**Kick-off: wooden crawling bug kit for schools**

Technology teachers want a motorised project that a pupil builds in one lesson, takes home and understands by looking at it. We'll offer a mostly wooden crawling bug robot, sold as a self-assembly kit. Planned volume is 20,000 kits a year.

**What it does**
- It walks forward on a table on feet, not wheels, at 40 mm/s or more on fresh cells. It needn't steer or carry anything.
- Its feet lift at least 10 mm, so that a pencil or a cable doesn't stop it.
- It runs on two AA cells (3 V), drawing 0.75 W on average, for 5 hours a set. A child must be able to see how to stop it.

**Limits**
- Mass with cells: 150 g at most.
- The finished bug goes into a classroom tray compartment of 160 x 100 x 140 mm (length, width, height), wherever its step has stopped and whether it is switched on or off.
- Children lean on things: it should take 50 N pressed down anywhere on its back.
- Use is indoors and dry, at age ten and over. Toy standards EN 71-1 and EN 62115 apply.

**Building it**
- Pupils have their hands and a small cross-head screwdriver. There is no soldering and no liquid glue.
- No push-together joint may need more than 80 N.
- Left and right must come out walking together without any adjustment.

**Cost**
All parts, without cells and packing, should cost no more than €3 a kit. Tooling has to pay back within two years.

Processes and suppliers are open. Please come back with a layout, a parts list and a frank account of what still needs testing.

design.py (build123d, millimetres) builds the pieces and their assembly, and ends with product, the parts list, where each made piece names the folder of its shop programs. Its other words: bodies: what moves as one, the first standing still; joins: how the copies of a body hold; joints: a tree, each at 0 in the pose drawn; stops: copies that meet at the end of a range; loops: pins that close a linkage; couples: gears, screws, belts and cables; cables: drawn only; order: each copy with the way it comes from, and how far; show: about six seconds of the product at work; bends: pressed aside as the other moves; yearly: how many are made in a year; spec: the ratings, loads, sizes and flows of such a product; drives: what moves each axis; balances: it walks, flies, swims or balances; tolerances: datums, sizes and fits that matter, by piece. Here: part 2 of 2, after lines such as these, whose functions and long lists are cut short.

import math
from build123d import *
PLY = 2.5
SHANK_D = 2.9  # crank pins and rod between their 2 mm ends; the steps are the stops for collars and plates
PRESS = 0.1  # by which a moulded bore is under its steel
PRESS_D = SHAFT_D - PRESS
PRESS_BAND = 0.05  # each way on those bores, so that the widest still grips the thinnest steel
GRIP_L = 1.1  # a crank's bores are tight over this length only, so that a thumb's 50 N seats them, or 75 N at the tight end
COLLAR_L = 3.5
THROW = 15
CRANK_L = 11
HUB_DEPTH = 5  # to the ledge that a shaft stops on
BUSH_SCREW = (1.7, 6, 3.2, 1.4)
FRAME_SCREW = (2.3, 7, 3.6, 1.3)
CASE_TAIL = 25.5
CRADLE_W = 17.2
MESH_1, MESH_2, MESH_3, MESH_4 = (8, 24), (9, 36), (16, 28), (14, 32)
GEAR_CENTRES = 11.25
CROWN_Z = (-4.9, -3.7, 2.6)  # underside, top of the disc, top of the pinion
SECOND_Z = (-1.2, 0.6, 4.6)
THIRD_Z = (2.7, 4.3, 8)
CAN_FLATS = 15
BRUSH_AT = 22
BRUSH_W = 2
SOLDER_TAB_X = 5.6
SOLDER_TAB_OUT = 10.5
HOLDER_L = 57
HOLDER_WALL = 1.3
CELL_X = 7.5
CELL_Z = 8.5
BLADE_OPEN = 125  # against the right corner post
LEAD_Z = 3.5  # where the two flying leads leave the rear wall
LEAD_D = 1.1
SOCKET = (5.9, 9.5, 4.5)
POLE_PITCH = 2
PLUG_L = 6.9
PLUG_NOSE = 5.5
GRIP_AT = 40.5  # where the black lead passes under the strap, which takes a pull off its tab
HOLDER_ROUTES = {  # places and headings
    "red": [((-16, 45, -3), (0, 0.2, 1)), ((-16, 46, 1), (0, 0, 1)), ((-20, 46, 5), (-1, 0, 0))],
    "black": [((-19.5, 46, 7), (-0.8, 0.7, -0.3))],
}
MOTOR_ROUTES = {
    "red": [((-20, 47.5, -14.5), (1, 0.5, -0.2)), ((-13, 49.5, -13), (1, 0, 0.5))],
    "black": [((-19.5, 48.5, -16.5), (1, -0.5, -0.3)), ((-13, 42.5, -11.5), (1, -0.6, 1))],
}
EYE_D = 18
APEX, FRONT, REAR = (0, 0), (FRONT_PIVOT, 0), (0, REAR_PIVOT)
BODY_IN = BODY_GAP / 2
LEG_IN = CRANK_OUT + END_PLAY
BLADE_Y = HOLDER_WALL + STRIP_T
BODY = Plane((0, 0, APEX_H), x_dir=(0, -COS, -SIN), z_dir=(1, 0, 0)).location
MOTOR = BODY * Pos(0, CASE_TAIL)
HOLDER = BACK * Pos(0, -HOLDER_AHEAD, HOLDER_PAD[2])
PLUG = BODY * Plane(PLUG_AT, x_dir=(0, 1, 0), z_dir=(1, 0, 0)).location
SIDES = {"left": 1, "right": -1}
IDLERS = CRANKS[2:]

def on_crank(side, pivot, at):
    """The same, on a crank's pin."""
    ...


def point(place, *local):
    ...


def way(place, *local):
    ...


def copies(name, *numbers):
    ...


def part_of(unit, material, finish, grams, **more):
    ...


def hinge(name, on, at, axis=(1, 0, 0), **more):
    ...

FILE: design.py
def press_bore(diameter, *at):
    return {"at": list(at), "d": diameter, "size": [-PRESS_BAND, PRESS_BAND]}


def put(names, direction=None, travel=None):
    return {"put": names, "from": direction, "travel": travel} if direction else {"put": names}


GEAR_MOTOR = "TT gear motor, 3-6 V 0.8 A, gearbox 1:48, double shaft"
STALL_TORQUE = 0.04  # N m at the output shaft, on 3 V
BATTERY_BOX = "battery holder 2 x AA, 3 V 2 A, with knife switch and two flying leads"
WOBBLY_EYE = f"self-adhesive wobbly eye {EYE_D}"
WHITE, YELLOW, BLACK = "#ecebe8 plastic", "#f2d81c plastic", "#1c1c1e plastic"
IDLER_NAMES = [f"{side} {end} crank" for end in ("front", "rear") for side in SIDES]
LEFT, RIGHT = [1, 0, 0], [-1, 0, 0]
ROTOR_COPIES = ["Armature-1", "Motor pinion-1", "Commutator sleeve-1", *copies("Commutator bar", 1, 2, 3), *copies("Coil", 1, 2, 3)]
MOTOR_COPIES = ["Left shell-1", "Right shell-1", *copies("Case screw", 1, 2), "Motor strap-1", "Output shaft-1", "Third gear-1", "Second gear-1",
                "Crown gear-1", "Gear pin-1", "Motor can-1", *copies("Magnet", 1, 2), "End cap-1", *copies("Brush", 1, 2), *ROTOR_COPIES]
HOLDER_COPIES = ["Holder tray-1", "Switch blade-1", "Switch jaw-1", *copies("Contact rivet", 1, 2, 3), *copies("Terminal", 1, 2),
                 *copies("Cell spring", 1, 2)]


def crank_group(n):
    """A crank takes its pin, and an idler its shaft too, from the inner side."""
    inner = RIGHT if n % 2 else LEFT
    steps = [put([f"Crank-{n}"]), put([f"Crank pin-{n}"], inner, 20)]
    return {"group": f"crank {n}", "steps": steps + ([put([f"Idler shaft-{n - 2}"], inner, 15)] if n > 2 else [])}


def side_group(name):
    """A body plate with its bushes and idler cranks."""
    n, outer, inner = (1, LEFT, RIGHT) if name == "left" else (2, RIGHT, LEFT)
    return {"group": f"{name} side", "steps": [
        put([f"Body plate-{n}"]),
        put(copies("Bush", n, n + 2), inner, 15),
        put(copies("Bush screw", *range(4 * n - 3, 4 * n + 1)), outer, 15),
        put([f"@crank {n + 2}"], outer, 25),
        put([f"@crank {n + 4}"], outer, 25),
        put(copies("Collar", n + 6, n + 8), inner, 15)]}


def lead(colour, *stations):
    """Through places, each with its heading."""
    return {"d": LEAD_D, "finish": f"{colour} plastic", "through": [["frame", point(place, *at), way(place, *along)] for place, at, along in stations]}


def holder_lead(colour, pole):
    """From a terminal's tail through the rear wall to one pole of the plug."""
    return lead(colour, *[(HOLDER, (pole * CELL_X, y, LEAD_Z), (0, 1, 0)) for y in (HOLDER_L - HOLDER_WALL, HOLDER_L)],
                *[(BODY, *station) for station in HOLDER_ROUTES[colour]], (PLUG, (pole * POLE_PITCH / 2, PLUG_L, 0), (0, -1, 0)))


def motor_lead(colour, pole, *last):
    """From the same pole of the socket to a brush's tab."""
    tab = (pole * SOLDER_TAB_X, TAB_AT, BRUSH_W / 2 - SOLDER_TAB_OUT)
    return lead(colour, (PLUG, (pole * POLE_PITCH / 2, PLUG_NOSE - SOCKET[1], 0), (0, -1, 0)),
                *[(BODY, *station) for station in MOTOR_ROUTES[colour]], *last, (BODY, tab, (-pole, 0, 0)))


TAB_AT = CASE_TAIL + BRUSH_AT
UNDER_STRAP = [(BODY, (end * SOLDER_TAB_X, GRIP_AT, -(CAN_FLATS + CRADLE_W) / 4), (1, 0, 0)) for end in (-1, 1)]
TAB_LOOP = (BODY, (SOLDER_TAB_X + (TAB_AT - GRIP_AT) / 2, (TAB_AT + GRIP_AT) / 2, -CRADLE_W / 2), (0, 1, -0.2))

product = {
    "name": "Crawling bug robot kit",
    "yearly": 20000,
    "balances": True,
    "pieces": {
        "Body plate": {"folder": "body_plate", "material": "plywood", "finish": "plywood"},
        "Leg plate": {"folder": "leg_plate", "material": "plywood", "finish": "plywood"},
        "Cross plate": {"folder": "cross_plate", "material": "plywood", "finish": "plywood"},
        "Crank": {"folder": "crank", "material": "PP", "finish": WHITE},
        "Bush": {"folder": "bush", "material": "acetal (POM)", "finish": WHITE},
        "Collar": {"folder": "collar", "material": "LDPE", "finish": "#ff8f17 plastic"},
        "Crank pin": {"folder": "crank_pin", "material": "cold-heading steel C10C", "finish": "nickel"},
        "Drive shaft": {"folder": "drive_shaft", "material": "steel C45", "finish": "nickel"},
        "Idler shaft": {"folder": "idler_shaft", "material": "steel C45", "finish": "nickel"},
        "Motor rod": {"folder": "motor_rod", "material": "cold-heading steel C10C", "finish": "nickel"},
        "Holder pad": {"folder": "holder_pad", "material": "foam", "finish": "black foam"},
        "Motor pad": {"folder": "motor_pad", "material": "foam", "finish": "white foam"},
        "Bush screw": {"bought": f"TAPPING {BUSH_SCREW[0]}x{BUSH_SCREW[1]}", "finish": "nickel"},
        "Frame screw": part_of(f"blunt washer-head tapping screw {FRAME_SCREW[0]} x {FRAME_SCREW[1]}", "case-hardening steel 16MnCr5", "zinc steel", 0.3,
                               threads=[{"male": True, "d": FRAME_SCREW[0], "pitch": -0.8, "from": [0, 0, 0], "to": [0, 0, -FRAME_SCREW[1]]}]),
        "Left shell": part_of(GEAR_MOTOR, "ABS", YELLOW, 3.3),
        "Right shell": part_of(GEAR_MOTOR, "ABS", YELLOW, 3.5),
        "Case screw": part_of(GEAR_MOTOR, "cold-heading steel C10C", "zinc steel", 0.35),
        "Motor strap": part_of(GEAR_MOTOR, "PVC", "clear", 0.5),
        "Output shaft": part_of(GEAR_MOTOR, "acetal (POM)", WHITE, 1.6),
        "Third gear": part_of(GEAR_MOTOR, "acetal (POM)", WHITE, 0.5),
        "Second gear": part_of(GEAR_MOTOR, "acetal (POM)", WHITE, 0.7),
        "Crown gear": part_of(GEAR_MOTOR, "acetal (POM)", WHITE, 0.5),
        "Gear pin": part_of(GEAR_MOTOR, "steel C45", "steel", 0.4),
        "Motor pinion": part_of(GEAR_MOTOR, "acetal (POM)", WHITE, 0.1),
        "Motor can": part_of(GEAR_MOTOR, "steel DC01", "zinc steel", 6),
        "Magnet": part_of(GEAR_MOTOR, "ferrite", "dark grey paint", 2.1),
        "End cap": part_of(GEAR_MOTOR, "PA6", BLACK, 0.7),
        "Brush": part_of(GEAR_MOTOR, "phosphor bronze", "copper", 0.07),
        "Armature": part_of(GEAR_MOTOR, "electrical steel M400-50A", "steel", 4.3),
        "Coil": part_of(GEAR_MOTOR, "copper", "copper", 0.7),
        "Commutator sleeve": part_of(GEAR_MOTOR, "PA6", WHITE, 0.06),
        "Commutator bar": part_of(GEAR_MOTOR, "copper", "copper", 0.08),
        "Holder tray": part_of(BATTERY_BOX, "ABS", BLACK, 7.5),
        "Switch blade": part_of(BATTERY_BOX, "steel DC01", "nickel", 0.6),
        "Switch jaw": part_of(BATTERY_BOX, "phosphor bronze", "nickel", 0.3, flexible=True),
        "Contact rivet": part_of(BATTERY_BOX, "brass C260", "brass", 0.13),
        "Terminal": part_of(BATTERY_BOX, "brass C260", "nickel", 0.1),
        "Cell spring": part_of(BATTERY_BOX, "spring steel", "nickel", 0.04, flexible=True),
        "Socket": part_of("JST PH 2-pole in-line socket, 2 A, with 26 AWG leads", "PA6", WHITE, 0.4),
        "Plug": part_of("JST PH 2-pole plug, 2 A", "PA6", WHITE, 0.2),
        "Cell": {"bought": "CELL AA", "grams": 23, "finish": "#8c8f94 paint"},
        "Eye back": part_of(WOBBLY_EYE, "PS", "white plastic", 0.2),
        "Eye dome": part_of(WOBBLY_EYE, "PET", "clear", 0.12),
        "Pupil": part_of(WOBBLY_EYE, "PS", BLACK, 0.04),
    },
    "bodies": {
        "frame": [],
        "drive": ["Output shaft-1", *[c for name in ("Drive shaft", "Crank", "Crank pin", "Collar") for c in copies(name, 1, 2)]],
        "left leg": ["Leg plate-1"],
        "right leg": ["Leg plate-2"],
        **{name: [f"Crank-{n + 2}", f"Crank pin-{n + 2}", f"Collar-{n + 2}", f"Idler shaft-{n}", f"Collar-{n + 6}"] for n, name in enumerate(IDLER_NAMES, 1)},
        "third gear": ["Third gear-1"],
        "second gear": ["Second gear-1"],
        "crown gear": ["Crown gear-1"],
        "rotor": ROTOR_COPIES,
        "switch": ["Switch blade-1"],
    },
    "joins": [
        *[[f"Crank pin-{n}", f"{name}-{n}", "press"] for n in range(1, 7) for name in ("Crank", "Collar")],
        *[[f"Drive shaft-{n}", other, "press"] for n in (1, 2) for other in ("Output shaft-1", f"Crank-{n}")],
        *[[f"Idler shaft-{n}", other, "press"] for n in range(1, 5) for other in (f"Crank-{n + 2}", f"Collar-{n + 6}")],
        *[["Motor rod-1", collar, "press"] for collar in copies("Collar", 11, 12)],
        *[["Cross plate-1", plate, "press"] for plate in copies("Body plate", 1, 2)],
        *[["Motor pad-1", other, "glue"] for other in ("Left shell-1", "Right shell-1")],
        *[["Holder pad-1", other, "glue"] for other in ("Holder tray-1", "Left shell-1", "Right shell-1")],
        *[[back, "Holder tray-1", "glue"] for back in copies("Eye back", 1, 2)],
        *[[cell, "Holder tray-1", "snap"] for cell in copies("Cell", 1, 2)],
        ["Plug-1", "Socket-1", "press"],  # sprung contacts grip the pins, and it unplugs by hand
    ],
    "tolerances": {
        "Crank": {"features": [press_bore(PRESS_D, 0, 0, HUB_DEPTH - GRIP_L / 2), press_bore(SHANK_D - PRESS, THROW, 0, CRANK_L - GRIP_L / 2)]},
        "Collar": {"features": [press_bore(PRESS_D, 0, 0, COLLAR_L / 2)]},
    },
    "joints": [
        hinge("drive", "frame", point(BODY, 0, 0, 0)),
        *[hinge(f"{name} leg", "drive", point(on_crank(side, APEX, LEG_IN + PLY / 2), 0, 0, 0)) for name, side in SIDES.items()],
        *[hinge(name, "frame", point(BODY, *pivot, side * BODY_IN)) for name, (side, pivot) in zip(IDLER_NAMES, IDLERS)],
        hinge("third gear", "frame", point(BODY, 0, GEAR_CENTRES, THIRD_Z[1])),
        hinge("second gear", "frame", point(BODY, 0, 0, SECOND_Z[1])),
        hinge("crown gear", "frame", point(BODY, 0, GEAR_CENTRES, CROWN_Z[1])),
        hinge("rotor", "frame", point(MOTOR, 0, 0, 0), way(MOTOR, 0, 1, 0)),
        hinge("switch", "frame", point(HOLDER, -CELL_X, BLADE_Y, CELL_Z), way(HOLDER, 0, -1, 0), range=[0, BLADE_OPEN], holds_by=["Contact rivet-1", "Switch blade-1"]),
    ],
    "stops": [{"joint": "switch", "at": at, "between": ["Switch blade-1", "Holder tray-1"]} for at in (0, BLADE_OPEN)],
    "bends": [["Switch jaw-1", "Switch blade-1"]],
    "loops": [{"between": [f"{name.split()[0]} leg", name], "at": point(on_crank(side, pivot, LEG_IN + PLY / 2), 0, 0, 0), "axis": LEFT}
              for name, (side, pivot) in zip(IDLER_NAMES, IDLERS)],
    "couples": [
        {"follows": "third gear", "drive": "drive", "ratio": -MESH_4[1] / MESH_4[0], "between": ["Third gear-1", "Output shaft-1"]},
        {"follows": "second gear", "drive": "third gear", "ratio": -MESH_3[1] / MESH_3[0], "between": ["Second gear-1", "Third gear-1"]},
        {"follows": "crown gear", "drive": "second gear", "ratio": -MESH_2[1] / MESH_2[0], "between": ["Crown gear-1", "Second gear-1"]},
        {"follows": "rotor", "drive": "crown gear", "ratio": MESH_1[1] / MESH_1[0], "between": ["Motor pinion-1", "Crown gear-1"]},
    ],
    "drives": [{"joint": "drive", "by": ["Motor can-1", "Armature-1"], "rated": STALL_TORQUE / 2, "peak": STALL_TORQUE, "speed": 600}],
    # One rail: 3 V from two AA cells in series; 0.15 A running free, 0.43 A at the heaviest lift and 0.8 A stalled.
    # Holder and plug bear 2 A and the 26 AWG leads 2.2 A. The red lead still needs a resettable fuse.
    # Loop: right cell's cap, rivet, terminal, red lead with plug and socket, brush, commutator and coils, brush, black lead with
    # socket and plug, terminal, rivet, spring, left cell, jaw, blade, pivot rivet, spring, right cell.
    # The blade is the stop: lifted, it cuts the only supply. There is no driver, brake, encoder or sensor.
    "cables": [
        holder_lead("red", -1),
        holder_lead("black", 1),
        motor_lead("red", -1),
        motor_lead("black", 1, *UNDER_STRAP, TAB_LOOP),
    ],
    "order": [
        *[crank_group(n) for n in range(1, 7)],
        side_group("left"),
        side_group("right"),
        # The gear motor comes in the kit with its drive shafts pressed in and its leads soldered on.
        {"group": "motor", "steps": [
            put(MOTOR_COPIES), put(["Drive shaft-1"], LEFT, 15), put(["Drive shaft-2"], RIGHT, 15), put(["Motor pad-1"], way(BODY, 1, 0, 0), 10)]},
        put(["@right side"]),
        put(["Cross plate-1"], LEFT, 15),
        put(["Frame screw-2"], RIGHT, 15),
        put(["@motor"], LEFT, 60),
        put(["Motor rod-1"], LEFT, 60),
        put(["@left side"], LEFT, 50),
        put(["Frame screw-1"], LEFT, 15),
        put(["Collar-11"], LEFT, 10),
        put(["Collar-12"], RIGHT, 10),
        put(["@crank 1"], LEFT, 15),
        put(["@crank 2"], RIGHT, 15),
        put(["Leg plate-1"], LEFT, 15),
        put(copies("Collar", 1, 3, 5), LEFT, 10),
        put(["Leg plate-2"], RIGHT, 15),
        put(copies("Collar", 2, 4, 6), RIGHT, 10),
        put(["Holder pad-1"], way(HOLDER, 0, 0, 1), 25),
        put(HOLDER_COPIES, way(HOLDER, 0, 0, 1), 30),
        *[put([f"Eye back-{n}", f"Eye dome-{n}", f"Pupil-{n}"], way(HOLDER, 0, -1, 0), 15) for n in (1, 2)],
        put(["Socket-1"], way(HOLDER, 0, 1, 0), 15),
        put(["Plug-1"], way(PLUG, 0, 1, 0), 15),
        put(copies("Cell", 1, 2), way(HOLDER, 0, 0, 1), 20),
    ],
    "show": [
        {"move": {"drive": 1080}, "seconds": 2.7, "steady": True},
        {"move": {"switch": 90}, "seconds": 0.7},
        {"move": {"switch": 0}, "seconds": 0.7},
        {"move": {"drive": 1800}, "seconds": 1.8, "steady": True},
    ],
    # The mass is an estimate, with cells. Lifting it on the 15 mm cranks takes 0.017 N m with friction, 43% of the stall torque.
    "spec": {"grams": 118, "size": [125, 80, 90], "volts": 3, "watts": 0.75, "run_hours": 5,
             "loads": [{"joint": "drive", "newton_metres": STALL_TORQUE}, {"on": "Holder tray-1", "newtons": 50, "way": [0, 0, -1]}]},
}
